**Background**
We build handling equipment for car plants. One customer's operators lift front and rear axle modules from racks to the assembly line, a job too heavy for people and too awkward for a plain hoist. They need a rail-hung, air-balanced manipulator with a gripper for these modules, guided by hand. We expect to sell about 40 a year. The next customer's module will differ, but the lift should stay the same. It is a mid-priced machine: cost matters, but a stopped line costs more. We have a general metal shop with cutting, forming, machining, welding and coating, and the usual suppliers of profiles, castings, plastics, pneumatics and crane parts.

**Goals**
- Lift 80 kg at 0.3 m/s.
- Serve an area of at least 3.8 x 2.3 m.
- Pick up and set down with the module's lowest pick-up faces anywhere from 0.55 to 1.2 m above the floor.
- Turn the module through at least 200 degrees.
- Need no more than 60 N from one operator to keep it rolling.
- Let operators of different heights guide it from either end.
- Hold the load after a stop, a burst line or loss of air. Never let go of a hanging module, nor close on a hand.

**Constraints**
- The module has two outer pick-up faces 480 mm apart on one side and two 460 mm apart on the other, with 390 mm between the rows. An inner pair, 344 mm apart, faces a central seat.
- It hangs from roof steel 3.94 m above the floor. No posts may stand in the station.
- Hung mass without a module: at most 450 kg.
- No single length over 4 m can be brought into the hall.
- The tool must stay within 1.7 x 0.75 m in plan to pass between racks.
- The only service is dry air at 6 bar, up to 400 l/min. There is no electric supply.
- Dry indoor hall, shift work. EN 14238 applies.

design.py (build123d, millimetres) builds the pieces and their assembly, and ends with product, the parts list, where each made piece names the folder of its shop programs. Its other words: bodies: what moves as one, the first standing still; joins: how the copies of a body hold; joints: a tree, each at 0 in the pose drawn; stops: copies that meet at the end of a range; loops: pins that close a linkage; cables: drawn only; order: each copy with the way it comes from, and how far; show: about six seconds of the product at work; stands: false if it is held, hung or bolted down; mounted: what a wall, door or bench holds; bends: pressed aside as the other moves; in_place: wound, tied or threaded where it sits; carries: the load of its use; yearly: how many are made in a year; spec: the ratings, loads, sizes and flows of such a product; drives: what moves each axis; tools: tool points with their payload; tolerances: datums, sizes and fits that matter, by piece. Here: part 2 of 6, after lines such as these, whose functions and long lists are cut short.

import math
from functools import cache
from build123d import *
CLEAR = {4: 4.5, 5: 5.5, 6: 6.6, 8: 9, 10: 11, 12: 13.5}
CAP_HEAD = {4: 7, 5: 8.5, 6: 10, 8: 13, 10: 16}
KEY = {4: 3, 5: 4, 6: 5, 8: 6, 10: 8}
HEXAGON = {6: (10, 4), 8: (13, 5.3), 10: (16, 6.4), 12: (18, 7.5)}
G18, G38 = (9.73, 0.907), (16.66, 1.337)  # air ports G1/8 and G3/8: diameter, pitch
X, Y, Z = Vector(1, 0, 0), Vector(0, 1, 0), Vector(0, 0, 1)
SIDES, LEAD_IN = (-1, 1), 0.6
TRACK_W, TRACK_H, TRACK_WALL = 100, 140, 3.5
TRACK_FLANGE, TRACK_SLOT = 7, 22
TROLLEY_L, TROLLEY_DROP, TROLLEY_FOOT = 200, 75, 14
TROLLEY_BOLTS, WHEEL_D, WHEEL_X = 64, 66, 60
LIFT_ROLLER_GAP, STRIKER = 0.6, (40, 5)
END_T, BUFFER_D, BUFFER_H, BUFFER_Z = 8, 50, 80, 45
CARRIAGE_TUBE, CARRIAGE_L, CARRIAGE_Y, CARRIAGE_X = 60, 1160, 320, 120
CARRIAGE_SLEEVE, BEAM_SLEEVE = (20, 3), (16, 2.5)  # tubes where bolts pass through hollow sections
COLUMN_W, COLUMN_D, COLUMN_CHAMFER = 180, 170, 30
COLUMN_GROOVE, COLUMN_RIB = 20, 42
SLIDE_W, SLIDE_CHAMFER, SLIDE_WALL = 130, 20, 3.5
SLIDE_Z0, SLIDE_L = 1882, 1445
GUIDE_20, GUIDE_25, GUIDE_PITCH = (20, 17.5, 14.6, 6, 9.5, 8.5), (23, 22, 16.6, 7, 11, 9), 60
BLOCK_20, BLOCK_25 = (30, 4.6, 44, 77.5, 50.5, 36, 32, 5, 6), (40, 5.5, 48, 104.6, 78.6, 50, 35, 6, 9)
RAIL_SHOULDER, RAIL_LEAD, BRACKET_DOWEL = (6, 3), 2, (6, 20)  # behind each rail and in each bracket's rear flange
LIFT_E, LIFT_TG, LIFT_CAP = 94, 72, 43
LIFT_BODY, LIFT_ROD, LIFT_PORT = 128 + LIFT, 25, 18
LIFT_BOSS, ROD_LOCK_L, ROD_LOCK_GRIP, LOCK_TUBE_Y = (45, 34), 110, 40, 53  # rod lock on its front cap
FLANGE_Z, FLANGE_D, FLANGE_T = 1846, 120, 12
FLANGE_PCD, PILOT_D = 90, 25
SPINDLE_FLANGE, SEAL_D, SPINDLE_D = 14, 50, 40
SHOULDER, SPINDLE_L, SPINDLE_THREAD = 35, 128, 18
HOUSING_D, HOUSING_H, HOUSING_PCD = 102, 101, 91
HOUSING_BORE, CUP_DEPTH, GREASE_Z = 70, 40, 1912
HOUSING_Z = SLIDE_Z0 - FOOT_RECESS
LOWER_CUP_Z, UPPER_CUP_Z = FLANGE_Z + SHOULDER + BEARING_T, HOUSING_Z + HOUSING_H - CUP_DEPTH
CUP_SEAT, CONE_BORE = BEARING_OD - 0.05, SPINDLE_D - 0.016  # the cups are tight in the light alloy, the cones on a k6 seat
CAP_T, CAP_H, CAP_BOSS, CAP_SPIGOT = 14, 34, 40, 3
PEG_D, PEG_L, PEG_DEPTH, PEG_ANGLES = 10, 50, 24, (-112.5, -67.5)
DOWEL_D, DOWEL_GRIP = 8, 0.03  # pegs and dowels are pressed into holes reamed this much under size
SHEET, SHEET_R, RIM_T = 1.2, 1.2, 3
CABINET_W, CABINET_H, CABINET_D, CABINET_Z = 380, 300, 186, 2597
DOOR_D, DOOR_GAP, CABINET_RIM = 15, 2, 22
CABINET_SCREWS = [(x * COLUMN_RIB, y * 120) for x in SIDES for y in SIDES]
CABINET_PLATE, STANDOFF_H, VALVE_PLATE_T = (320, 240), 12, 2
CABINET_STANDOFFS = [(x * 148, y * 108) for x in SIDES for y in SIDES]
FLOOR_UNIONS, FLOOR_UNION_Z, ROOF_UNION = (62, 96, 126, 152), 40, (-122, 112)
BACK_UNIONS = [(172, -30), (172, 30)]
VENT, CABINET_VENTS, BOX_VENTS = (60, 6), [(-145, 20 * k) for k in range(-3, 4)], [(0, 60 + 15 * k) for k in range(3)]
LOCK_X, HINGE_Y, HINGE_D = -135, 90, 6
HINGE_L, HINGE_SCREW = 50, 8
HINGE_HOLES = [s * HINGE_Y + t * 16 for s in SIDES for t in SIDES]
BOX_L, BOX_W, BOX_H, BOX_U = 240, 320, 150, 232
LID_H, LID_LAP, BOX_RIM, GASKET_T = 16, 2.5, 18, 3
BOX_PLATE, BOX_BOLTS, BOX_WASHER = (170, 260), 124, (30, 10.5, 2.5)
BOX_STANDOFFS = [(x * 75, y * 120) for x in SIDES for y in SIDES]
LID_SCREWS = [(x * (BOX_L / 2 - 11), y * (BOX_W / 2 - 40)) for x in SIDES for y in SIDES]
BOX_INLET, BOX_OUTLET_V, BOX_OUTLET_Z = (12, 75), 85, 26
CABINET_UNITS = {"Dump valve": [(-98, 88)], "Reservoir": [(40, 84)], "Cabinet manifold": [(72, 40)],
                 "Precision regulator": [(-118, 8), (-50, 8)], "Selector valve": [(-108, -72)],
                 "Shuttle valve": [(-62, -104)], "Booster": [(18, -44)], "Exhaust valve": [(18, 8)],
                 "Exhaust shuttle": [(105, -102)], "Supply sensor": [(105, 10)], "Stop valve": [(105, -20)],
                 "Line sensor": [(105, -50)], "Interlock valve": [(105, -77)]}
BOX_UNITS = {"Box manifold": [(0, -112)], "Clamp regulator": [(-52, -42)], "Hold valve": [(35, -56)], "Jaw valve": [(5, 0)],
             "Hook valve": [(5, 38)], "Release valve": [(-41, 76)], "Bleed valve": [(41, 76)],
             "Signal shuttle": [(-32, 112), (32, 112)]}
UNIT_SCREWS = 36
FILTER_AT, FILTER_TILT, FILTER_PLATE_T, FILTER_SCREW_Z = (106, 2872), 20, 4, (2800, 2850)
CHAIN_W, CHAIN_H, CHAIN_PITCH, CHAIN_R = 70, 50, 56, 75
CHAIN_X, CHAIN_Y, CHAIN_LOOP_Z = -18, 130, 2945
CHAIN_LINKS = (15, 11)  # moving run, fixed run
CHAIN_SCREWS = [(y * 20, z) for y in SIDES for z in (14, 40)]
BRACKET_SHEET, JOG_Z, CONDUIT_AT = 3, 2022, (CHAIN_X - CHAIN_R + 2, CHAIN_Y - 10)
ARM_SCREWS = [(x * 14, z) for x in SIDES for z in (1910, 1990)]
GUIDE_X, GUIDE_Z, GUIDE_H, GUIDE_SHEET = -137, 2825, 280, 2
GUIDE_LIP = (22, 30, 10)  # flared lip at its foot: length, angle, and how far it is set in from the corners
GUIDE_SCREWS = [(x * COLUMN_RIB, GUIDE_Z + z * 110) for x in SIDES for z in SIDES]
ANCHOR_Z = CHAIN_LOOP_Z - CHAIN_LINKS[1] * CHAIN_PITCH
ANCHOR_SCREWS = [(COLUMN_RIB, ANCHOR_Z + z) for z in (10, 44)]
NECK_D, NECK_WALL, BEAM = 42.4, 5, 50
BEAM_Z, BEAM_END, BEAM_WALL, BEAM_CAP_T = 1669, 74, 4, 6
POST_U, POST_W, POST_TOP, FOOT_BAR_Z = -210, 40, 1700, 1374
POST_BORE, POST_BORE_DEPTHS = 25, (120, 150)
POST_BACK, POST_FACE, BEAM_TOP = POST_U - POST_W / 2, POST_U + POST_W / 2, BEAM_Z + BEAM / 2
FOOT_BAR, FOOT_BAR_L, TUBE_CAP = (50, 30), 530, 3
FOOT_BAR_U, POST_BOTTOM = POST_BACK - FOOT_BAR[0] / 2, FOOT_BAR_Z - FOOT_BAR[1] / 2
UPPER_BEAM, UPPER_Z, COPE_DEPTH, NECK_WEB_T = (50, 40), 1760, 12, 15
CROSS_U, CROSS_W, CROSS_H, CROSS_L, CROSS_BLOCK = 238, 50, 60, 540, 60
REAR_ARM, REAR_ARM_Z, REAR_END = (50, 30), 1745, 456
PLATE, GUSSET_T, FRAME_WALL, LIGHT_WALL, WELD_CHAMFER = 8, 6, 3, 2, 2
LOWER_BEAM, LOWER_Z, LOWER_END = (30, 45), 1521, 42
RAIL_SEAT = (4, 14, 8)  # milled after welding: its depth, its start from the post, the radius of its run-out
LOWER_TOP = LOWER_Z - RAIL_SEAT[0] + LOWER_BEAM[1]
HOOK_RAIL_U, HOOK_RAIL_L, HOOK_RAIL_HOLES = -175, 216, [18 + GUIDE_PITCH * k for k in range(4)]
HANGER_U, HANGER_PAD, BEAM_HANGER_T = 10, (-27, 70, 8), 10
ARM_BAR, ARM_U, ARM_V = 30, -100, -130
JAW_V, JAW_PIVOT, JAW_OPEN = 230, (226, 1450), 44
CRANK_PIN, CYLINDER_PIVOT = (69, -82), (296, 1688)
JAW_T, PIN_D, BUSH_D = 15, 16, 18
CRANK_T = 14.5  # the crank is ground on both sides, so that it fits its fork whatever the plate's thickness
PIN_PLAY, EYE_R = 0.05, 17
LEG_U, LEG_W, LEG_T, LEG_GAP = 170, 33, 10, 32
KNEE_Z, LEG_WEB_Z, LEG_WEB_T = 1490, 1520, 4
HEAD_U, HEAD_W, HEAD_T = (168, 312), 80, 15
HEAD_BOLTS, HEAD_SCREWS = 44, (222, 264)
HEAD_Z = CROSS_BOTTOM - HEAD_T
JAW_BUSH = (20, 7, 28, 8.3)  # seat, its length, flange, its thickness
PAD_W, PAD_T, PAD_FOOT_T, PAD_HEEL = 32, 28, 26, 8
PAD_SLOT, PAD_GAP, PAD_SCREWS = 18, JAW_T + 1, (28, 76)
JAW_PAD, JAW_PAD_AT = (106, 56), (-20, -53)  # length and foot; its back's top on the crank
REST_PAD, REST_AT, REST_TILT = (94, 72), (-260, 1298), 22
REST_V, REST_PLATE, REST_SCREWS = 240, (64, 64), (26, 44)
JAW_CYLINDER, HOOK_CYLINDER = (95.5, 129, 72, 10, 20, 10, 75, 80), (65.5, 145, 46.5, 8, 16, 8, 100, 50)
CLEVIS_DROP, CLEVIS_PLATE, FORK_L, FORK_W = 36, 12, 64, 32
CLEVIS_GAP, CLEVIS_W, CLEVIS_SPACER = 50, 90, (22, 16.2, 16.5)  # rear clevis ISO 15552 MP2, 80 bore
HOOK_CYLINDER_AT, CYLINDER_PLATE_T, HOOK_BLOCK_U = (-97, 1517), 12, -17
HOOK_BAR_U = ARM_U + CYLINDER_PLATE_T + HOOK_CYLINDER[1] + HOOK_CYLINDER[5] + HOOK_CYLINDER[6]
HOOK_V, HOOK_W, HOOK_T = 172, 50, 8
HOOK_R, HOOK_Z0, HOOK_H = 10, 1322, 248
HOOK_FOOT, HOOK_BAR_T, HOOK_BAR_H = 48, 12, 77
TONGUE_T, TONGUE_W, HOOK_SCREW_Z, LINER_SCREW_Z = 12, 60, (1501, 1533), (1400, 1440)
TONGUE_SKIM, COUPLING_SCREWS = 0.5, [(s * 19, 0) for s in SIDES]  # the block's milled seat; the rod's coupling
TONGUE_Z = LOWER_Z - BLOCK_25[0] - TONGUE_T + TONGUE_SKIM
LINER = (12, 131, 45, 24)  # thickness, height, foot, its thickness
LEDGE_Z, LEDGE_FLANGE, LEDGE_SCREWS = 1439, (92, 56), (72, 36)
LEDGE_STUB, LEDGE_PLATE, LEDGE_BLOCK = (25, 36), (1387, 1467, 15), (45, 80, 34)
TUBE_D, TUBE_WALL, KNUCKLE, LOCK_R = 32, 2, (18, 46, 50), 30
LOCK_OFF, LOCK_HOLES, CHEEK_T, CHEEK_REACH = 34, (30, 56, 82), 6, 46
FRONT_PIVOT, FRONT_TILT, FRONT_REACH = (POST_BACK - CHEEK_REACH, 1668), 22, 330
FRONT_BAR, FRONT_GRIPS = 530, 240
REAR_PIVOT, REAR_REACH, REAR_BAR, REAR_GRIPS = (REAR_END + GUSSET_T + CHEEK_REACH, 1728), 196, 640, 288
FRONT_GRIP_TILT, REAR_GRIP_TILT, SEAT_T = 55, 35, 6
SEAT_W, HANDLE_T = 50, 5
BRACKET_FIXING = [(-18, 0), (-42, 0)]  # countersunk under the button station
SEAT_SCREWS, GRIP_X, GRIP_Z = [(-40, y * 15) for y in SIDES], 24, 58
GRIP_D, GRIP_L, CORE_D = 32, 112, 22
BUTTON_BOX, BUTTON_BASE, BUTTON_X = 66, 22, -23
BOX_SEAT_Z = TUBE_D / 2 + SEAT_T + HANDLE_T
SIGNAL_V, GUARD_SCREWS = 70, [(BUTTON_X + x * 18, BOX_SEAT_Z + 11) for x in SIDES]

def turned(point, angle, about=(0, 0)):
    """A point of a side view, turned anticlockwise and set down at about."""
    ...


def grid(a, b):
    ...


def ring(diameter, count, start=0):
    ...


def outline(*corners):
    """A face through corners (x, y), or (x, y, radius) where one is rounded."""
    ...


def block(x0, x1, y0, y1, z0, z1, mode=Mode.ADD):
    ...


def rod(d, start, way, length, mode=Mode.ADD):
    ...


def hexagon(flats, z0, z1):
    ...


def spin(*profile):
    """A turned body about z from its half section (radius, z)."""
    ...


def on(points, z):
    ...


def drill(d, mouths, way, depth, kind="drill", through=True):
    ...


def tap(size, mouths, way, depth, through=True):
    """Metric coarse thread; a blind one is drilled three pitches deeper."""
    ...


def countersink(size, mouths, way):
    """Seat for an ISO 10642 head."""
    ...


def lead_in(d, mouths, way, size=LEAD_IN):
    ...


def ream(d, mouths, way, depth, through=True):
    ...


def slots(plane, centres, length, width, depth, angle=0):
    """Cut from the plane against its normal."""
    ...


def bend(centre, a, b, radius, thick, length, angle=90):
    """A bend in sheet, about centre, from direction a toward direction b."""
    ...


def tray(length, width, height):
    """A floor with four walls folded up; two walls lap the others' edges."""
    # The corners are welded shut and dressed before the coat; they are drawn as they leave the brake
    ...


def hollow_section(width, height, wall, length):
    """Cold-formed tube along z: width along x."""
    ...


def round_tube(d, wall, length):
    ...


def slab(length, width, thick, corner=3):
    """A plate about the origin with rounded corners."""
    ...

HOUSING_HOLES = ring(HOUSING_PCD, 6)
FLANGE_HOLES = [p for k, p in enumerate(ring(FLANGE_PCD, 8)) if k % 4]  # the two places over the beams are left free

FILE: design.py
@cache
def make_spindle():
    """Tool flange: six M10 on a 90 circle, a 25 pilot and an 8 dowel. M40 x 1.5 at the top."""
    r, seal, shaft, pilot = FLANGE_D / 2, SEAL_D / 2, SPINDLE_D / 2, PILOT_D / 2 - 0.02
    with BuildPart() as spindle:
        spin((0, -6), (pilot - 1, -6), (pilot, -5), (pilot, 0), (r - 0.5, 0), (r, 0.5), (r, SPINDLE_FLANGE - 0.5),
             (r - 0.5, SPINDLE_FLANGE), (seal, SPINDLE_FLANGE, 1.5),
             (seal, SHOULDER - 2), (seal - 0.7, SHOULDER), (shaft, SHOULDER, 1), (shaft, SPINDLE_L - 1.5),
             (shaft - 1.5, SPINDLE_L), (0, SPINDLE_L))
        tap(10, on(FLANGE_HOLES, 0), Z, SPINDLE_FLANGE)
        ream(DOWEL_D - DOWEL_GRIP, [(FLANGE_PCD / 2, 0, 0)], Z, SPINDLE_FLANGE)
        for way in (Vector(*turned((1, 0), angle)) for angle in PEG_ANGLES):
            drill(PEG_D - DOWEL_GRIP, [way * r + Z * SPINDLE_FLANGE / 2], -way, PEG_DEPTH + 2, "ream", False)
    return spindle.part


@cache
def make_swivel_housing():
    r, seat, bore = HOUSING_D / 2, CUP_SEAT / 2, HOUSING_BORE / 2
    low, high = LOWER_CUP_Z - HOUSING_Z, HOUSING_H - CUP_DEPTH
    with BuildPart() as housing:
        spin((seat + 0.8, 0), (r - 0.5, 0), (r, 0.5), (r, HOUSING_H - 0.5), (r - 0.5, HOUSING_H), (seat + 0.8, HOUSING_H),
             (seat, HOUSING_H - 0.8), (seat, high), (bore, high),
             (bore, low), (seat, low), (seat, 0.8))
        tap(6, on(HOUSING_HOLES, 0), Z, 18, False)
        tap(6, on(HOUSING_HOLES, HOUSING_H), -Z, 18, False)
        tap(6, [(0, -r, GREASE_Z - HOUSING_Z)], Y, r - bore + 0.5)
    return housing.part


@cache
def make_swivel_cap():
    """M20 x 1.5 for the floating joint."""
    r, spigot, boss = HOUSING_D / 2, CUP_SEAT / 2 - 0.03, CAP_BOSS / 2
    with BuildPart() as cap:
        spin((10, -CAP_SPIGOT), (spigot - 0.5, -CAP_SPIGOT), (spigot, 0.5 - CAP_SPIGOT), (spigot, 0), (r - 0.5, 0), (r, 0.5),
             (r, CAP_T - 0.5), (r - 0.5, CAP_T), (boss, CAP_T, 2),
             (boss, CAP_H - 1), (boss - 1, CAP_H), (10, CAP_H))
        drill(CLEAR[6], on(HOUSING_HOLES, CAP_T), -Z, CAP_T)
    return cap.part


# ---------------------------------------------------------------- cabinet, gripper box, chain brackets

# Bulkhead unions and conduit glands: thread, tube or conduit, across flats
UNIONS = {"lift": (22, 12, 27), "large": (20, 10, 24), "small": (14, 6, 17), "signal": (12, 4, 14)}
GLANDS = {"large": (32, 24, 36), "medium": (25, 18.5, 30), "small": (16, 10, 20)}
FLOOR_SIZES, BACK_SIZES = ("lift", "small", "signal", "signal"), ("signal", "small")
# Lines to the level cylinder and the handles
BOX_FLOOR_GLANDS = [(-102, 45 + 27 * k) for k in range(4)] + [(102, s * 42) for s in SIDES]


@cache
def make_cabinet():
    with BuildPart() as cabinet:
        tray(CABINET_W, CABINET_H, CABINET_D)
        drill(CLEAR[6], on(CABINET_SCREWS, SHEET), -Z, SHEET)
        drill(7.1, on(CABINET_STANDOFFS, SHEET), -Z, SHEET)
        for spot, size in zip(BACK_UNIONS, BACK_SIZES):
            drill(UNIONS[size][0] + 0.5, [(*spot, SHEET)], -Z, SHEET)
        slots(Plane.XY.offset(SHEET), CABINET_VENTS, *VENT, SHEET)
        drill(UNIONS["large"][0] + 0.5, [(ROOF_UNION[0], CABINET_H / 2, ROOF_UNION[1])], -Y, SHEET)
        for x, size in zip(FLOOR_UNIONS, FLOOR_SIZES):
            drill(UNIONS[size][0] + 0.5, [(x, -CABINET_H / 2, FLOOR_UNION_Z)], Y, SHEET)
        drill(3.3, [(CABINET_W / 2, y, CABINET_D + DOOR_GAP / 2 - HINGE_SCREW) for y in HINGE_HOLES], -X, SHEET, "pilot")
    return cabinet.part


def rim(length, width, land, thick):
    slab(length, width, thick, 1)
    extrude(outline(*[(x * (length / 2 - land), y * (width / 2 - land), 6) for x, y in ((-1, -1), (1, -1), (1, 1), (-1, 1))]),
            thick, dir=Z, mode=Mode.SUBTRACT)


@cache
def make_cabinet_rim():
    with BuildPart() as frame:
        rim(CABINET_W - 2 * SHEET, CABINET_H - 2 * SHEET, CABINET_RIM, RIM_T)
    return frame.part


@cache
def make_cabinet_door():
    with BuildPart() as door:
        tray(CABINET_W, CABINET_H, DOOR_D)
        drill(22.5, [(LOCK_X, 0, SHEET)], -Z, SHEET)
        drill(3.3, [(CABINET_W / 2, y, DOOR_D + DOOR_GAP / 2 - HINGE_SCREW) for y in HINGE_HOLES], -X, SHEET, "pilot")
    return door.part


def unit_holes(units):
    return [(x + s * UNIT_SCREWS / 2, y) for spots in units.values() for x, y in spots for s in SIDES]


@cache
def make_cabinet_plate():
    with BuildPart() as plate:
        slab(*CABINET_PLATE, VALVE_PLATE_T, 5)
        drill(CLEAR[5], on(CABINET_STANDOFFS, VALVE_PLATE_T), -Z, VALVE_PLATE_T)
        drill(CLEAR[4], on(unit_holes(CABINET_UNITS), VALVE_PLATE_T), -Z, VALVE_PLATE_T)
    return plate.part


@cache
def make_gripper_box():
    with BuildPart() as box:
        tray(BOX_L, BOX_W, BOX_H)
        drill(CLEAR[10], [(CROSS_U - BOX_U, s * BOX_BOLTS, SHEET) for s in SIDES], -Z, SHEET)
        drill(7.1, on(BOX_STANDOFFS, SHEET), -Z, SHEET)
        drill(GLANDS["medium"][0] + 0.5, [(BOX_INLET[0], -BOX_W / 2, BOX_INLET[1])], Y, SHEET)
        drill(GLANDS["large"][0] + 0.5, [(BOX_L / 2, s * BOX_OUTLET_V, BOX_OUTLET_Z) for s in SIDES], -X, SHEET)
        drill(GLANDS["small"][0] + 0.5, on(BOX_FLOOR_GLANDS, SHEET), -Z, SHEET)
        slots(Plane.XZ.offset(SHEET - BOX_W / 2), BOX_VENTS, *VENT, SHEET)
    return box.part


@cache
def make_box_rim():
    with BuildPart() as frame:
        rim(BOX_L - 2 * SHEET, BOX_W - 2 * SHEET, BOX_RIM, RIM_T)
        drill(7.1, on(LID_SCREWS, RIM_T), -Z, RIM_T)
    return frame.part


@cache
def make_box_lid():
    with BuildPart() as lid:
        tray(BOX_L + 2 * LID_LAP, BOX_W + 2 * LID_LAP, LID_H)
        drill(CLEAR[5], on(LID_SCREWS, SHEET), -Z, SHEET)
    return lid.part


@cache
def make_box_plate():
    with BuildPart() as plate:
        slab(*BOX_PLATE, VALVE_PLATE_T, 5)
        drill(CLEAR[5], on(BOX_STANDOFFS, VALVE_PLATE_T), -Z, VALVE_PLATE_T)
        drill(CLEAR[4], on(unit_holes(BOX_UNITS), VALVE_PLATE_T), -Z, VALVE_PLATE_T)
    return plate.part


FILTER_HOLES = [(12, s * 16) for s in SIDES]


@cache
def make_filter_plate():
    x, low, high = COLUMN_RIB - FILTER_AT[0], FILTER_SCREW_Z[0] - FILTER_AT[1], FILTER_SCREW_Z[1] - FILTER_AT[1]
    with BuildPart() as plate:
        extrude(outline((x - 14, low - 14, 5), (x + 24, low - 14, 5), (36, -20, 5), (22, 36, 5), (-10, 36, 5),
                        (x - 14, high + 14, 5)), FILTER_PLATE_T, dir=Z)
        drill(CLEAR[6], on([(x, low), (x, high)] + [turned(p, FILTER_TILT) for p in FILTER_HOLES], FILTER_PLATE_T), -Z,
              FILTER_PLATE_T)
    return plate.part


CHAIN_OUT = CHAIN_R + CHAIN_H / 2
CHAIN_END_Z = CHAIN_LOOP_Z - CHAIN_LINKS[0] * CHAIN_PITCH


@cache
def make_chain_arm():
    """On the back of the sliding column: carries the chain's moving end and the conduit's gland."""
    t, k, back, x = BRACKET_SHEET, 2 * BRACKET_SHEET, SLIDE_W / 2, CHAIN_X - CHAIN_OUT
    y0, y1, left, right = CHAIN_Y - CHAIN_W / 2, CHAIN_Y + CHAIN_W / 2, -80, 40
    with BuildPart() as arm:
        extrude(outline((left, back + k), (right, back + k), (right, y0), (-30, y1), (x + t, y1), (x + t, y0), (x + 3 * t, y0),
                        (left, y0 - 12)), t, dir=Z)
        bend(((left + right) / 2, back + k, -t), Z, -Y, t, t, right - left)
        block(left, right, back, back + t, -t, SLIDE_Z0 + 4 - JOG_Z)
        bend((x + t, CHAIN_Y, k), -Z, -X, t, t, CHAIN_W)
        block(x - t, x, y0, y1, k, CHAIN_END_Z + 54 - JOG_Z)
        drill(CLEAR[6], [(a, back + t, z - JOG_Z) for a, z in ARM_SCREWS], -Y, t)
        drill(CLEAR[5], [(x - t, CHAIN_Y + y, CHAIN_END_Z + z - JOG_Z) for y, z in CHAIN_SCREWS], X, t)
        drill(GLANDS["medium"][0] + 0.5, [(*CONDUIT_AT, t)], -Z, t)
    return arm.part


@cache
def make_chain_anchor():
    """Angle for the chain's fixed end. z = 0 lies on the column's back."""
    t, k, x, middle = BRACKET_SHEET, 2 * BRACKET_SHEET, CHAIN_X + CHAIN_OUT, 27
    with BuildPart() as angle:
        block(COLUMN_RIB - 14, x - t, -middle, middle, 0, t)
        bend((x - t, 0, k), -Z, X, t, t, 2 * middle)
        block(x, x + t, -middle, middle, k, CHAIN_Y + CHAIN_W / 2 - COLUMN_D / 2)
        drill(CLEAR[6], [(a, z - ANCHOR_Z - middle, t) for a, z in ANCHOR_SCREWS], -Z, t)
        drill(CLEAR[5], [(x + t, z - middle, CHAIN_Y + y - COLUMN_D / 2) for y, z in CHAIN_SCREWS], -X, t)
    return angle.part


@cache
def make_chain_guide():
    """Channel that keeps the moving run upright. z = 0 lies on the column's back."""
    t, k, h, depth = GUIDE_SHEET, 2 * GUIDE_SHEET, GUIDE_H / 2, CHAIN_Y + CHAIN_W / 2 + 8 - COLUMN_D / 2
    (lip, flare, inset), centre = GUIDE_LIP, (GUIDE_X - t, h)
    with BuildPart() as guide:
        block(GUIDE_X + k, COLUMN_RIB + 14, -h, h, 0, t)
        bend((GUIDE_X + k, 0, k), -Z, -X, t, t, GUIDE_H)
        block(GUIDE_X, GUIDE_X + t, -h, h, k, depth - k)
        bend((GUIDE_X + k, 0, depth - k), -X, Z, t, t, GUIDE_H)
        block(GUIDE_X + k, GUIDE_X + 40, -h, h, depth - t, depth)
        bend((*centre, depth / 2), X, Y, t, t, depth - 2 * inset, flare)
        extrude(Pos(0, 0, inset) * outline(*[turned(p, flare, centre) for p in ((t, 0), (k, 0), (k, lip), (t, lip))]),
                depth - 2 * inset, dir=Z)
        drill(CLEAR[6], [(x, z - GUIDE_Z, t) for x, z in GUIDE_SCREWS], -Z, t)
    return guide.part


# ---------------------------------------------------------------- gripper frame


@cache
def make_neck_flange():
    with BuildPart() as flange:
        rod(FLANGE_D, (0, 0, 0), Z, FLANGE_T)
        ream(PILOT_D, [(0, 0, FLANGE_T)], -Z, FLANGE_T)
        drill(DOWEL_D + 0.2, [(FLANGE_PCD / 2, 0, FLANGE_T)], -Z, FLANGE_T)
        drill(CLEAR[10], on(FLANGE_HOLES, FLANGE_T), -Z, FLANGE_T)
    return flange.part


@cache
def make_neck():
    with BuildPart() as tube:
        round_tube(NECK_D, NECK_WALL, FLANGE_Z - FLANGE_T - BEAM_TOP)
    return tube.part


@cache
def make_neck_gusset():
    with BuildPart() as gusset:
        extrude(outline((0, 0), (0, 100), (-4, 100), (-38, 5), (-38, 0)), GUSSET_T, dir=Z)
    return gusset.part


@cache
def make_neck_web():
    with BuildPart() as web:
        block(0, BEAM_END + BEAM_CAP_T - NECK_D / 2, 0, UPPER_Z - UPPER_BEAM[1] / 2 - BEAM_TOP, 0, NECK_WEB_T)
    return web.part


@cache
def make_main_beam():
    with BuildPart() as tube:
        hollow_section(BEAM, BEAM, BEAM_WALL, BEAM_END - POST_FACE)
        drill(12, [(-BEAM / 2, 0, 40)], X, BEAM)
    return tube.part


@cache
def make_beam_cap():
    with BuildPart() as cap:
        slab(BEAM, BEAM, BEAM_CAP_T, 1.5 * BEAM_WALL)
    return cap.part


@cache
def make_post():
    length, (lower, upper) = POST_TOP - POST_BOTTOM, POST_BORE_DEPTHS
    with BuildPart() as bar:
        Box(POST_W, BEAM, length, align=(Align.CENTER, Align.CENTER, Align.MIN))
        drill(POST_BORE, [(0, 0, 0)], Z, lower, through=False)
        drill(POST_BORE, [(0, 0, length)], -Z, upper, through=False)
        drill(5, [(POST_W / 2, 0, BEAM_Z - POST_BOTTOM)], -X, POST_W / 2)  # vent into the main beam
    return bar.part


@cache
def make_post_cap():
    with BuildPart() as cap:
        slab(POST_W - 3, BEAM - 3, TUBE_CAP, 5)
    return cap.part


@cache
def make_post_gusset():
    with BuildPart() as gusset:
        extrude(outline((0, 0), (0, 106), (-5, 106), (-46, 5), (-46, 0)), GUSSET_T, dir=Z)
    return gusset.part


@cache
def make_foot_bar():
    with BuildPart() as tube:
        hollow_section(*FOOT_BAR, FRAME_WALL, FOOT_BAR_L)
        drill(5, [(0, -FOOT_BAR[1] / 2, FOOT_BAR_L / 2)], Y, FRAME_WALL)  # vent
    return tube.part


@cache
def make_foot_bar_cap():
    with BuildPart() as cap:
        slab(FOOT_BAR[0] - 2, FOOT_BAR[1] - 2, TUBE_CAP, 3)
    return cap.part


@cache
def make_rest_seat():
    with BuildPart() as seat:
        slab(*REST_PLATE, PLATE)
        tap(6, on(grid(*REST_SCREWS), 0), Z, PLATE)
    return seat.part


UPPER_START = NECK_D / 2 - COPE_DEPTH


@cache
def make_upper_beam():
    with BuildPart() as bar:
        Box(*UPPER_BEAM, CROSS_U - CROSS_W / 2 - UPPER_START, align=(Align.CENTER, Align.CENTER, Align.MIN))
        rod(NECK_D, (0, -UPPER_BEAM[1], -UPPER_START), Y, 2 * UPPER_BEAM[1], Mode.SUBTRACT)
    return bar.part


@cache
def make_cross_block():
    """The two halves of the cross beam are welded to its ends, and the welds are dressed flush"""
    with BuildPart() as bar:
        Box(CROSS_W, CROSS_H, CROSS_BLOCK, align=(Align.CENTER, Align.CENTER, Align.MIN))
    return bar.part


CROSS_BOLTS = [s * v for s in SIDES for v in (BOX_BOLTS, JAW_V - HEAD_BOLTS / 2, JAW_V + HEAD_BOLTS / 2)]


@cache
def make_beam_sleeve():
    with BuildPart() as sleeve:
        round_tube(*BEAM_SLEEVE, CROSS_H)
    return sleeve.part


@cache
def make_cross_beam():
    """The sleeves' beads lie in chamfers, and are dressed flush for the box and the jaw heads"""
    bore, along = BEAM_SLEEVE[0] + 0.2, [v - CROSS_BLOCK / 2 for v in CROSS_BOLTS if v > 0]
    with BuildPart() as tube:
        hollow_section(CROSS_W, CROSS_H, FRAME_WALL, (CROSS_L - CROSS_BLOCK) / 2)
        for s in SIDES:
            mouths = [(0, s * CROSS_H / 2, z) for z in along]
            drill(bore, mouths, -s * Y, FRAME_WALL)
            lead_in(bore, mouths, -s * Y, WELD_CHAMFER)
    return tube.part


@cache
def make_cross_cheek():
    """Covers the cross beam's end, but for a window, and takes the jaw head's side screws."""
    u0, u1, low, top = HEAD_U[0] - CROSS_U, HEAD_SCREWS[1] + 14 - CROSS_U, -HEAD_T - 3, CROSS_H + 5
    with BuildPart() as cheek:
        with BuildSketch():
            add(outline((u0, low, 2), (u1, low, 2), (u1, 0, 2), (CROSS_W / 2 + 4, top, 2), (u0 + 26, top, 2), (u0, 0, 2)))
            with Locations((0, CROSS_H - 15)):
                RectangleRounded(36, 20, 4, mode=Mode.SUBTRACT)
        extrude(amount=PLATE, dir=Z)
        drill(CLEAR[8], [(u - CROSS_U, -HEAD_T / 2, PLATE) for u in HEAD_SCREWS], -Z, PLATE)
    return cheek.part


@cache
def make_rear_arm():
    with BuildPart() as tube:
        hollow_section(*REAR_ARM, LIGHT_WALL, REAR_END - CROSS_U - CROSS_W / 2)
        drill(5, [(0, -REAR_ARM[1] / 2, 100)], Y, LIGHT_WALL)  # vent
    return tube.part


@cache
def make_rear_plate():
    with BuildPart() as plate:
        slab(BEAM + 6, 84, GUSSET_T)
    return plate.part


@cache
def make_outrigger_cheek():
    """The pivot is the origin; x points away from the frame."""
    with BuildPart() as cheek:
        extrude(outline((-CHEEK_REACH, -43), (14, -43, 8), (38, -21, 8), (38, 12, 8), (10, 32, 8), (-CHEEK_REACH, 32)), CHEEK_T,
                dir=Z)
        drill(CLEAR[10], [(0, 0, CHEEK_T)], -Z, CHEEK_T)
        drill(CLEAR[8], on([turned((LOCK_R, 0), -a) for a in LOCK_HOLES], CHEEK_T), -Z, CHEEK_T)
    return cheek.part


@cache
def make_lower_beam():
    """The rail's seat lies on y = 0, with a shoulder on its far side."""
    (wide, high), (deep, start, run_out), length = LOWER_BEAM, RAIL_SEAT, LOWER_END - POST_FACE
    with BuildPart() as bar:
        block(-wide / 2, wide / 2, -deep, high - deep, 0, length)
        with BuildSketch(Plane.YZ.offset(-wide / 2)):
            with Locations((-run_out, (start + length) / 2)):
                SlotCenterToCenter(length - start, 2 * run_out, rotation=90)
        extrude(amount=(wide + GUIDE_25[0]) / 2, mode=Mode.SUBTRACT)
        tap(6, [(0, 0, HOOK_RAIL_U + u - POST_FACE) for u in HOOK_RAIL_HOLES], Y, 14, False)
    return bar.part


@cache
def make_beam_pad():
    with BuildPart() as pad:
        slab(HANGER_PAD[1] - HANGER_PAD[0], BEAM - 12, HANGER_PAD[2])
    return pad.part


@cache
def make_beam_hanger():
    high = BEAM_Z - BEAM / 2 - HANGER_PAD[2] - LOWER_TOP
    with BuildPart() as hanger:
        extrude(outline((0, 0), (29, 0), (47, high), (0, high)), BEAM_HANGER_T, dir=Z)
    return hanger.part


@cache
def make_cylinder_arm():
    with BuildPart() as tube:
        hollow_section(ARM_BAR, ARM_BAR, FRAME_WALL, LOWER_BEAM[0] / 2 - ARM_V)
    return tube.part


@cache
def make_arm_cap():
    with BuildPart() as cap:
        slab(ARM_BAR - 2, ARM_BAR - 2, TUBE_CAP)
    return cap.part


@cache
def make_arm_stay():
    with BuildPart() as stay:
        reach = ARM_U - ARM_BAR - POST_FACE
        extrude(outline((0, LOWER_BEAM[0] / 2), (0, -BEAM / 2), (reach, -75), (reach, LOWER_BEAM[0] / 2)), PLATE, dir=Z)
    return stay.part


@cache
def make_cylinder_plate():
    a, top = HOOK_CYLINDER[0] / 2 + 1, LOWER_TOP + ARM_BAR - HOOK_CYLINDER_AT[1]
    with BuildPart() as plate:
        extrude(outline((-a, -a, 5), (a, -a, 5), (a, 30, 5), (a + 25, top - ARM_BAR, 5), (a + 25, top, 2), (-a, top, 2)),
                CYLINDER_PLATE_T, dir=Z)
        drill(CLEAR[8], on(grid(HOOK_CYLINDER[2], HOOK_CYLINDER[2]), CYLINDER_PLATE_T), -Z, CYLINDER_PLATE_T)
    return plate.part


@cache
def make_ledge_flange():
    with BuildPart() as flange:
        slab(*LEDGE_FLANGE, PLATE)
        drill(CLEAR[6], on(grid(*LEDGE_SCREWS), PLATE), -Z, PLATE)
    return flange.part


@cache
def make_ledge_foot():
    with BuildPart() as flange:
        slab(*LEDGE_FLANGE, PLATE)
        tap(6, on(grid(*LEDGE_SCREWS), PLATE), -Z, PLATE)
    return flange.part


@cache
def make_ledge_stub():
    with BuildPart() as stub:
        Box(LEDGE_STUB[0], *LEDGE_STUB, align=(Align.CENTER, Align.CENTER, Align.MIN))
    return stub.part


LEDGE_BLOCK_Z = LEDGE_PLATE[0] + LEDGE_BLOCK[2] / 2
LEDGE_BLOCK_HOLES = [(s * 22, 0) for s in SIDES]
SENSOR_Z, SENSOR_SCREWS = 1403, 16
LEDGE_SPACER = (10, 28)  # the spacers take the screws' force off the plastic


@cache
def make_ledge_plate():
    low, high, thick = LEDGE_PLATE[0] - LEDGE_Z, LEDGE_PLATE[1] - LEDGE_Z, LEDGE_PLATE[2]
    a = LEDGE_FLANGE[0] / 2
    with BuildPart() as plate:
        extrude(outline((-a, low, 3), (a, low, 3), (a, high, 3), (-a, high, 3)), thick, dir=Z)
        tap(6, on(grid(*LEDGE_SCREWS) + [(x, LEDGE_BLOCK_Z - LEDGE_Z) for x, _ in LEDGE_BLOCK_HOLES], thick), -Z, thick)
        tap(4, [(a, SENSOR_Z - LEDGE_Z + s * SENSOR_SCREWS / 2, thick / 2) for s in SIDES], -X, 9, False)
    return plate.part


@cache
def make_ledge_block():
    thick = LEDGE_BLOCK[0]
    with BuildPart() as ledge:
        slab(*LEDGE_BLOCK[1:], thick, 4)
        drill(LEDGE_SPACER[0] + 0.2, on(LEDGE_BLOCK_HOLES, thick), -Z, thick)
        drill(13, on(LEDGE_BLOCK_HOLES, thick), -Z, thick - LEDGE_SPACER[1], "counterbore", False)
    return ledge.part


# ---------------------------------------------------------------- rests, jaws and hooks


def hook_pad(length, foot, hand):
    """An L that sits astride a steel tongue. Its back's top is the origin; the foot points along x by hand."""
    corners = ((0, 0, 2), (PAD_T, 0, 2), (PAD_T, PAD_FOOT_T - length, 6.5), (foot, PAD_FOOT_T - length, 5), (foot, -length, 5),
               (0, -length, PAD_HEEL))
    extrude(Pos(0, 0, -PAD_W / 2) * outline(*[(hand * x, y, r) for x, y, r in corners]), PAD_W, dir=Z)
    block(hand * PAD_SLOT, -hand, 1, -length - 1, JAW_T / 2 - PAD_GAP, JAW_T / 2, Mode.SUBTRACT)
    mouths = [(hand * PAD_SLOT / 2, -y, PAD_W / 2) for y in PAD_SCREWS]
    drill(CLEAR[5], mouths, -Z, (PAD_W - JAW_T) / 2)
    countersink(5, mouths, -Z)


@cache
def make_jaw_pad():
    with BuildPart() as pad:
        hook_pad(*JAW_PAD, -1)
    return pad.part


@cache
def make_rest_pad():
    with BuildPart() as pad:
        hook_pad(*REST_PAD, 1)
    return pad.part


REST_TOP = POST_BOTTOM - 2 * PLATE


@cache
def make_rest_blade():
    """The pad's top corner is the origin."""
    top, length = REST_TOP - REST_AT[1], REST_PAD[0] - 6
    along = lambda x, y: turned((x, y), REST_TILT)
    with BuildPart() as blade:
        extrude(outline((-top * math.tan(math.radians(REST_TILT)) - 4, top), along(0, 0), (*along(0, -length), 4),
                        along(PAD_SLOT, -length), along(PAD_SLOT, 1), (24, 22, 4), (30, top)), JAW_T, dir=Z)
        tap(5, on([along(PAD_SLOT / 2, -y) for y in PAD_SCREWS], JAW_T), -Z, JAW_T)
    return blade.part


@cache
def make_rest_flange():
    with BuildPart() as flange:
        slab(*REST_PLATE, PLATE)
        drill(CLEAR[6], on(grid(*REST_SCREWS), PLATE), -Z, PLATE)
    return flange.part


@cache
def make_jaw_head():
    thick, u0, u1 = HEAD_T, HEAD_U[0] - CROSS_U, HEAD_U[1] - CROSS_U
    with BuildPart() as head:
        extrude(outline((u0, -HEAD_W / 2, 2), (u1, -HEAD_W / 2, 2), (u1, HEAD_W / 2, 2), (u0, HEAD_W / 2, 2)), thick, dir=Z)
        tap(10, [(0, s * HEAD_BOLTS / 2, thick) for s in SIDES], -Z, thick)
        for s in SIDES:
            tap(8, [(u - CROSS_U, s * HEAD_W / 2, thick / 2) for u in HEAD_SCREWS], -s * Y, 14, False)
    return head.part


@cache
def make_leg_plate():
    """The jaw's pivot is the origin."""
    u0, top, knee = LEG_U - JAW_PIVOT[0], HEAD_Z - JAW_PIVOT[1], KNEE_Z - JAW_PIVOT[1]
    slant = math.degrees(math.atan2(knee, u0 + LEG_W / 2)) - 180
    left, right = turned((0, -EYE_R), slant), turned((0, EYE_R), slant)
    rise = lambda p, u: p[1] + (u - p[0]) * math.tan(math.radians(slant))
    with BuildPart() as leg:
        with BuildSketch():
            add(outline((u0, top), (u0, rise(left, u0), 14), left, right, (u0 + LEG_W, rise(right, u0 + LEG_W), 8),
                        (u0 + LEG_W, top)))
            Circle(EYE_R)
        extrude(amount=LEG_T, dir=Z)
        ream(PIN_D, [(0, 0, LEG_T)], -Z, LEG_T)
    return leg.part


@cache
def make_leg_web():
    with BuildPart() as web:
        block(-LEG_GAP / 2, LEG_GAP / 2, 0, HEAD_Z - LEG_WEB_Z, 0, LEG_WEB_T)
    return web.part


@cache
def make_cylinder_lug():
    top = HEAD_Z - CYLINDER_PIVOT[1]
    with BuildPart() as lug:
        with BuildSketch():
            Polygon((-EYE_R, 0), (EYE_R, 0), (HEAD_U[1] - CYLINDER_PIVOT[0] - 1, top), (-34, top), align=None)
            Circle(EYE_R)
        extrude(amount=JAW_T, dir=Z)
        ream(BUSH_D, [(0, 0, JAW_T)], -Z, JAW_T)
    return lug.part


@cache
def make_jaw_crank():
    """Drawn shut: the tongue points down from the pivot and the arm to the cylinder's fork."""
    (x, y), (px, py), length = JAW_PAD_AT, CRANK_PIN, JAW_PAD[0] - 8
    with BuildPart() as crank:
        with BuildSketch():
            add(outline((-12, 12), (x - 24, -23, 6), (x - 24, y + 1, 2), (x - PAD_SLOT, y + 1), (x - PAD_SLOT, y - length),
                        (x, y - length, 4), (x, py - 9, 4), (px, py - 9), (px, py + 9),
                        (8, py + 16, 5), (8, -24, 10), (16, -5)))
            with Locations((0, 0), CRANK_PIN):
                Circle(EYE_R)
        extrude(amount=CRANK_T, dir=Z)
        ream(JAW_BUSH[0], [(0, 0, CRANK_T)], -Z, CRANK_T)
        ream(BUSH_D, [(px, py, CRANK_T)], -Z, CRANK_T)
        tap(5, [(x - PAD_SLOT / 2, y - k, CRANK_T) for k in PAD_SCREWS], -Z, CRANK_T)
    return crank.part


@cache
def make_jaw_bush():
    seat, length, flange, thick = JAW_BUSH
    r, bore = seat / 2 + 0.02, PIN_D / 2 + 0.01
    with BuildPart() as bush:
        spin((bore, -length), (r - 0.4, -length), (r, 0.4 - length), (r, 0), (flange / 2, 0), (flange / 2, thick - 0.5),
             (flange / 2 - 0.5, thick), (bore + 0.5, thick), (bore, thick - 0.5))
    return bush.part


PIN_HEAD, CLIP_GROOVE, PIN_TIP = (22, 4), (15.2, 1.1), 3  # groove for a circlip DIN 471 16 x 1
# Pressed into the first eye, so that the pin stands and the bush turns; knurled for the bought forks' wider limits
PIN_SEAT = (PIN_D + 0.03, 7)
PIN_SHIM = (22, 16.1, 2)  # picked to suit the two leg plates as rolled and painted
JAW_GRIP, FORK_GRIP, CLEVIS_GRIP = (span + 0.3 for span in (LEG_GAP + 2 * LEG_T + PIN_SHIM[2], FORK_W, CLEVIS_W))


def headed_pin(grip):
    r, head, high, groove, end = (PIN_D - PIN_PLAY) / 2, PIN_HEAD[0] / 2, PIN_HEAD[1], CLIP_GROOVE[0] / 2, -grip - CLIP_GROOVE[1]
    seat, long = PIN_SEAT[0] / 2, PIN_SEAT[1]
    spin((0, high), (head - 1, high), (head, high - 1), (head, 0), (seat, 0, 0.5), (seat, -long), (r, -long), (r, -grip),
         (groove, -grip), (groove, end), (r, end), (r, end - PIN_TIP + 1), (r - 1, end - PIN_TIP), (0, end - PIN_TIP))


@cache
def make_jaw_pin():
    with BuildPart() as pin:
        headed_pin(JAW_GRIP)
    return pin.part


@cache
def make_clevis_pin():
    with BuildPart() as pin:
        headed_pin(FORK_GRIP)
    return pin.part


HOOK_BLOCK_HOLES = grid(BLOCK_25[5], BLOCK_25[6])


@cache
def make_slide_tongue():
    """The guide block's middle is the origin."""
    u0, u1, a = -BLOCK_25[4] / 2 - 4, HOOK_BAR_U - HOOK_BAR_T - HOOK_BLOCK_U, TONGUE_W / 2
    with BuildPart() as tongue:
        extrude(outline((u0, -a, 5), (u1, -a), (u1, a), (u0, a, 5)), TONGUE_T, dir=Z)
        block(u0, -u0, -a, a, TONGUE_T - TONGUE_SKIM, TONGUE_T, Mode.SUBTRACT)
        drill(CLEAR[6], on(HOOK_BLOCK_HOLES, 0), Z, TONGUE_T)
        countersink(6, on(HOOK_BLOCK_HOLES, 0), Z)
    return tongue.part


@cache
def make_slide_head():
    with BuildPart() as head:
        extrude(outline((-TONGUE_W / 2, 0), (TONGUE_W / 2, 0), (TONGUE_W / 2, HOOK_BAR_H, 5), (-TONGUE_W / 2, HOOK_BAR_H, 5)),
                HOOK_BAR_T, dir=Z)
        drill(CLEAR[8], [(0, z - TONGUE_Z, HOOK_BAR_T) for z in HOOK_SCREW_Z], -Z, HOOK_BAR_T)
    return head.part


@cache
def make_hook_bar():
    a, low, (v, z) = HOOK_V + HOOK_W / 2, 15, HOOK_CYLINDER_AT
    with BuildPart() as bar:
        extrude(outline((-a, low, 3), (-60, low, 10), (-40, 0, 5), (40, 0, 5), (60, low, 10), (a, low, 3), (a, HOOK_BAR_H, 3),
                        (-a, HOOK_BAR_H, 3)), HOOK_BAR_T, dir=Z)
        tap(8, [(x, y - TONGUE_Z, HOOK_BAR_T) for x in (-HOOK_V, 0, HOOK_V) for y in HOOK_SCREW_Z], -Z, HOOK_BAR_T)
        drill(18, [(v, z - TONGUE_Z, HOOK_BAR_T)], -Z, HOOK_BAR_T)
        tap(6, [(v + x, z - TONGUE_Z, HOOK_BAR_T) for x, _ in COUPLING_SCREWS], -Z, HOOK_BAR_T)
    return bar.part


@cache
def make_sliding_hook():
    """Its back lies on z = 0, its sole on y = 0, and the foot points to +z."""
    a, k = HOOK_W / 2, HOOK_R + HOOK_T
    with BuildPart() as hook:
        extrude(outline((-a, k), (a, k), (a, HOOK_H, 6), (-a, HOOK_H, 6)), HOOK_T, dir=Z)
        bend((0, k, k), -Z, -Y, HOOK_R, HOOK_T, HOOK_W)
        extrude(Plane.XZ * outline((-a, k), (a, k), (a, HOOK_FOOT, 8), (-a, HOOK_FOOT, 8)), HOOK_T, dir=Y)
        drill(CLEAR[8], [(0, z - HOOK_Z0, HOOK_T) for z in HOOK_SCREW_Z], -Z, HOOK_T)
        tap(5, [(0, z - HOOK_Z0, HOOK_T) for z in LINER_SCREW_Z], -Z, HOOK_T)
    return hook.part


HOOK_RIB_Z = 1366


@cache
def make_hook_rib():
    with BuildPart() as rib:
        with BuildSketch():
            add(outline((0, 0), (5, 0), (20, 22, 6), (20, 66, 6), (5, 104), (0, 104)))
            with Locations((10, 44)):
                SlotOverall(44, 7, rotation=90, mode=Mode.SUBTRACT)
        extrude(amount=SEAT_T, dir=Z)
    return rib.part


LINER_SLOT = (LINER_SCREW_Z[0] - HOOK_Z0 - HOOK_T - 8, LINER_SCREW_Z[1] - HOOK_Z0 - HOOK_T + 8)


@cache
def make_hook_liner():
    """Lies in the hook's bend; the slot lets a shim under its foot set the height."""
    thick, high, foot, sole = LINER
    with BuildPart() as liner:
        extrude(Plane.ZY * outline((0, 0, HOOK_R), (foot, 0), (foot, sole), (thick, sole), (thick, high), (0, high)),
                HOOK_W / 2, both=True)
        for width, floor in ((CLEAR[5], 0), (11, thick / 2)):
            with BuildSketch(Plane.XY.offset(floor)):
                with Locations((0, sum(LINER_SLOT) / 2)):
                    SlotCenterToCenter(LINER_SLOT[1] - LINER_SLOT[0], width, rotation=90)
            extrude(amount=thick, mode=Mode.SUBTRACT)
    return liner.part


# ---------------------------------------------------------------- outriggers and handles

LOCK_HOLE = turned((LOCK_R, 0), LOCK_OFF)
TUBE_COPE = 8  # a coped tube ends this far short of the bar's axis


@cache
def make_knuckle():
    back, front, high = KNUCKLE
    with BuildPart() as knuckle:
        block(-back, front, -high / 2, high / 2, -TUBE_D / 2, TUBE_D / 2)
        drill(10.2, [(0, 0, TUBE_D / 2)], -Z, TUBE_D)
        drill(8.2, [(*LOCK_HOLE, TUBE_D / 2)], -Z, TUBE_D)
    return knuckle.part


def coped_tube(reach):
    length = reach - KNUCKLE[1]
    round_tube(TUBE_D, TUBE_WALL, length - TUBE_COPE)
    rod(TUBE_D, (0, -TUBE_D, length), Y, 2 * TUBE_D, Mode.SUBTRACT)
    drill(4, [(0, TUBE_D / 2, 40)], -Y, TUBE_WALL + 0.5)  # vent


@cache
def make_front_outrigger():
    with BuildPart() as tube:
        coped_tube(FRONT_REACH)
    return tube.part


@cache
def make_rear_outrigger():
    with BuildPart() as tube:
        coped_tube(REAR_REACH)
    return tube.part


@cache
def make_front_bar():
    with BuildPart() as tube:
        round_tube(TUBE_D, TUBE_WALL, FRONT_BAR)
    return tube.part


@cache
def make_rear_bar():
    with BuildPart() as tube:
        round_tube(TUBE_D, TUBE_WALL, REAR_BAR)
    return tube.part


@cache
def make_bar_cap():
    with BuildPart() as cap:
        rod(TUBE_D - 1, (0, 0, 0), Z, TUBE_CAP)
    return cap.part


SEAT_X = (BUTTON_X - BUTTON_BOX / 2, 12)


@cache
def make_handle_seat():
    a = SEAT_W / 2
    with BuildPart() as seat:
        extrude(outline((SEAT_X[0], -a, 5), (SEAT_X[1], -a, 2), (SEAT_X[1], a, 2), (SEAT_X[0], a, 5)), SEAT_T, dir=Z)
        drill(CLEAR[5], on(SEAT_SCREWS, SEAT_T), -Z, SEAT_T)
        tap(5, on(BRACKET_FIXING, SEAT_T), -Z, SEAT_T)
    return seat.part

@cache
def make_handle_bracket():
    t, k, a, grip = HANDLE_T, 2 * HANDLE_T + 1, SEAT_W / 2, GRIP_Z - BOX_SEAT_Z + HANDLE_T
    with BuildPart() as bracket:
        extrude(outline((SEAT_X[0], -a, 5), (GRIP_X - k, -a), (GRIP_X - k, a), (SEAT_X[0], a, 5)), t, dir=Z)
        bend((GRIP_X - k, 0, k), -Z, X, k - t, t, SEAT_W)
        extrude(Plane.YZ.offset(GRIP_X - t) * outline((-a, k), (a, k), (a, grip + 24, 12), (-a, grip + 24, 12)), t, dir=X)
        drill(CLEAR[5], on(SEAT_SCREWS + BRACKET_FIXING, t), -Z, t)
        countersink(5, on(BRACKET_FIXING, t), -Z)
        drill(CLEAR[8], [(GRIP_X, 0, grip)], -X, t)
    return bracket.part


GRIP_COLLAR = 6


@cache
def make_grip_core():
    r, length = CORE_D / 2, GRIP_COLLAR + GRIP_L - 4
    with BuildPart() as core:
        spin((0, 0), (13, 0), (13, GRIP_COLLAR), (r, GRIP_COLLAR), (r, length - 1), (r - 1, length), (0, length))
        tap(8, [(0, 0, 0)], Z, 18, False)
    return core.part


@cache
def make_button_guard():
    with BuildPart() as guard:
        extrude(outline((-52, 28, 4), (6, 28, 4), (36, 72, 6), (34, 118, 6), (-28, 98, 6), (-52, 60, 6)), RIM_T, dir=Z)
        drill(CLEAR[4], on(GUARD_SCREWS, RIM_T), -Z, RIM_T)
    return guard.part


# ---------------------------------------------------------------- bought parts


def shank(d, length):
    spin((0, 0), (d / 2, 0), (d / 2, 0.5 - length), (d / 2 - 0.5, -length), (0, -length))


def socket(flats, top, depth):
    extrude(Pos(0, 0, top - depth) * outline(*ring(flats / math.cos(math.pi / 6), 6)), depth, dir=Z, mode=Mode.SUBTRACT)


@cache
def make_screw(standard, d, length):
    with BuildPart() as screw:
        shank(d, length)
        if standard == "ISO4762":
            r = CAP_HEAD[d] / 2
            spin((0, 0), (r, 0), (r, 0.9 * d), (r - 0.1 * d, d), (0, d))
            socket(KEY[d], d, 0.55 * d)
        elif standard == "ISO7380":
            r, high = {4: 7.6, 5: 9.5, 6: 10.5, 8: 14, 10: 17.5}[d] / 2, 0.55 * d
            spin((0, 0), (r, 0), (r, 0.15 * high), (0.8 * r, 0.65 * high), (0.45 * r, high), (0, high))
            socket(0.6 * d, high, 0.6 * high)
        elif standard == "ISO10642":
            spin((0, 0), (1.12 * d, 0), (d / 2, -0.62 * d), (0, -0.62 * d))
            socket(0.6 * d, 0, 0.4 * d)
        elif standard == "ISO4026":
            socket(d / 2, 0, 0.6 * d)
        elif standard == "ISO4017":
            hexagon(HEXAGON[d][0], 0, HEXAGON[d][1])
        else:
            spin((0, 0), (d, 0), (d, 0.4 * d), (0.7 * d, 0.7 * d), (0, 0.7 * d))
    return screw.part


@cache
def make_lock_nut(d):
    with BuildPart() as nut:
        hexagon(HEXAGON[d][0], 0, 0.85 * d)
        rod(0.9 * HEXAGON[d][0], (0, 0, 0), Z, 1.15 * d)
        rod(d, (0, 0, 0), Z, 1.15 * d, Mode.SUBTRACT)
    return nut.part


@cache
def make_thin_nut(d, flats, high):
    with BuildPart() as nut:
        hexagon(flats, 0, high)
        rod(d, (0, 0, 0), Z, high, Mode.SUBTRACT)
    return nut.part


@cache
def make_sleeve(outside, bore, length):
    with BuildPart() as sleeve:
        round_tube(outside, (outside - bore) / 2, length)
    return sleeve.part


@cache
def make_dowel(d, length):
    with BuildPart() as dowel:
        spin((0, 0), (0.4 * d, 0), (d / 2, 0.1 * d), (d / 2, length - 0.1 * d), (0.4 * d, length), (0, length))
    return dowel.part


@cache
def make_circlip():
    with BuildPart() as clip:
        with BuildSketch():
            Circle(CLIP_GROOVE[0] / 2 + 2.2)
            with Locations((-3.3, -8.9), (3.3, -8.9)):
                Circle(2)
                Circle(0.85, mode=Mode.SUBTRACT)
            Circle(CLIP_GROOVE[0] / 2, mode=Mode.SUBTRACT)
            with Locations((0, -9)):
                Rectangle(3.3, 8, mode=Mode.SUBTRACT)
        extrude(amount=1)
    return clip.part


@cache
def make_buffer(d, high, stud, stud_l):
    with BuildPart() as buffer:
        spin((0, -stud_l), (stud / 2, -stud_l), (stud / 2, 0), (d / 2, 0), (d / 2, high, d / 10), (0, high))
    return buffer.part


@cache
def make_tube_plug():
    bore = CARRIAGE_TUBE - 2 * FRAME_WALL + 0.06
    with BuildPart() as plug:
        slab(CARRIAGE_TUBE, CARRIAGE_TUBE, 4, 1.5 * FRAME_WALL)
        extrude(outline(*[(x * bore / 2, y * bore / 2, 3) for x, y in ((-1, -1), (1, -1), (1, 1), (-1, 1))]), 14, dir=-Z)
        block(3 - bore / 2, bore / 2 - 3, 3 - bore / 2, bore / 2 - 3, -14, 0, Mode.SUBTRACT)
    return plug.part


SAFETY_EYE = 36
WHEEL_Z = TROLLEY_DROP + TRACK_FLANGE + WHEEL_D / 2


@cache
def make_trolley_frame(guided):
    """Plate with a bolting foot, a striker at each end and four rollers under the track's flanges. A guided one has two
    rollers in the track's slot; without them it floats 6 mm each way."""
    a, roller_z, (pad, thick) = TROLLEY_L / 2, TROLLEY_DROP - 15 - LIFT_ROLLER_GAP, STRIKER
    with BuildPart() as frame:
        extrude(Plane.XZ * outline((-28, TROLLEY_FOOT), (28, TROLLEY_FOOT), (a, 44, 10), (a, WHEEL_Z + 24, 8),
                                   (-a, WHEEL_Z + 24, 8), (-a, 44, 10)), 5, both=True)
        slab(60, TRACK_W, TROLLEY_FOOT, 6)
        drill(CLEAR[12], [(0, s * TROLLEY_BOLTS / 2, 0) for s in SIDES], Z, TROLLEY_FOOT)
        drill(10, [(0, -5, SAFETY_EYE)], Y, 10)
        for s in SIDES:
            block(s * (a - thick), s * a, -pad / 2, pad / 2, TROLLEY_DROP + BUFFER_Z - pad / 2, TROLLEY_DROP + BUFFER_Z + pad / 2)
            if guided:
                rod(TRACK_SLOT - 0.4, (s * (a - 12), 0, TROLLEY_DROP + 0.5), Z, TRACK_FLANGE - 1)
            rod(10, (s * WHEEL_X, -20, roller_z), Y, 40)
            for t in SIDES:
                rod(30, (s * WHEEL_X, t * 14, roller_z), t * Y, 12)
            rod(15, (s * WHEEL_X, -5, WHEEL_Z), Y, 10, Mode.SUBTRACT)
    return frame.part


@cache
def make_trolley_wheels():
    r = WHEEL_D / 2
    with BuildPart() as pair:
        half = [(7.5, 5.2), (12, 5.2), (12, 13), (r, 13, 2), (r, 31, 2), (r - 9, 31), (r - 9, 28), (9, 28), (9, 31), (0, 31)]
        spin(*half, *[(p[0], -p[1], *p[2:]) for p in half[::-1]])
    return pair.part


def guide_section(size, play):
    w, h, waist = size[0] / 2 + play, size[1], size[2] / 2 + play
    half = [(w, 0), (w, 0.45 * h), (waist, 0.58 * h), (waist, 0.68 * h), (w, 0.8 * h), (w, 0.95 * h + play),
            (w - 0.05 * h, h + play)]
    return Plane.YZ * outline(*half, *[(-y, z) for y, z in half[::-1]])


@cache
def make_guide_rail(size, length, holes):
    """Both ends are tapered, so that they find the blocks and spare their seals."""
    with BuildPart() as rail:
        extrude(Pos(RAIL_LEAD, 0, 0) * guide_section(size, 0), length - 2 * RAIL_LEAD, dir=X)
        for end in (rail.faces().sort_by(Axis.X)[k] for k in (0, -1)):
            extrude(end, RAIL_LEAD, taper=15)
        with Locations(*[(x, 0, size[1]) for x in holes]):
            CounterBoreHole(size[3] / 2, size[4] / 2, size[5], size[1])
    return rail.part


@cache
def make_guide_block(size, rail):
    high, gap, width, length, steel, along, across, thread, deep = size
    with BuildPart() as carriage:
        block(-steel / 2, steel / 2, -width / 2, width / 2, gap, high)
        block(-length / 2, length / 2, 0.7 - width / 2, width / 2 - 0.7, gap, high - 1.3)
        extrude(guide_section(rail, 0.1), length, both=True, mode=Mode.SUBTRACT)
        drill(thread, on(grid(along, across), high), -Z, deep)
    return carriage.part


def piston(bore, z, thick):
    """With two seal grooves."""
    r = bore / 2 - 0.1
    grooves = [p for k in (0.2, 0.62) for p in ((r, z + k * thick), (r - 2, z + k * thick), (r - 2, z + (k + 0.18) * thick),
                                                (r, z + (k + 0.18) * thick))]
    spin((0, z), (r, z), *grooves, (r, z + thick), (0, z + thick))


@cache
def make_lift_cylinder():
    """Its rear face lies on z = 0 and the rod comes out at +z."""
    with BuildPart() as body:
        for z, side, length in ((0, LIFT_E, LIFT_CAP), (LIFT_CAP, LIFT_E - 3, LIFT_BODY - 2 * LIFT_CAP),
                                (LIFT_BODY - LIFT_CAP, LIFT_E, LIFT_CAP)):
            with BuildSketch(Plane.XY.offset(z)):
                RectangleRounded(side, side, 13)
            extrude(amount=length)
        rod(LIFT_BOSS[0], (0, 0, LIFT_BODY), Z, LIFT_BOSS[1])
        rod(80, (0, 0, LIFT_CAP), Z, LIFT_BODY - 2 * LIFT_CAP, Mode.SUBTRACT)
        rod(LIFT_ROD + 0.2, (0, 0, LIFT_CAP), Z, LIFT_BODY, Mode.SUBTRACT)
        drill(10, on(grid(LIFT_TG, LIFT_TG), 0), Z, 17)
        drill(10, on(grid(LIFT_TG, LIFT_TG), LIFT_BODY), -Z, 17)
        drill(G38[0], [(s * LIFT_PORT, 0, 0) for s in SIDES], Z, 12)
        drill(12, [(-LIFT_PORT, 0, 0)], Z, LIFT_CAP)
        # The way to the rod's side runs down one corner of the barrel
        corner, turn, front = 35, 28, LIFT_BODY - LIFT_CAP
        drill(12, [(LIFT_PORT, 0, 0)], Z, turn + 7)
        rod(10, (LIFT_PORT, 0, turn), (corner - LIFT_PORT, corner, 0), math.hypot(corner - LIFT_PORT, corner), Mode.SUBTRACT)
        rod(11, (corner, corner, turn - 6), Z, front + 24 - turn, Mode.SUBTRACT)
        rod(10, (corner, corner, front + 11), (-1, -1, 0), 20, Mode.SUBTRACT)
        rod(11, (21, 21, front), Z, 18, Mode.SUBTRACT)
    return body.part


ROD_LOCK_PORT = 30
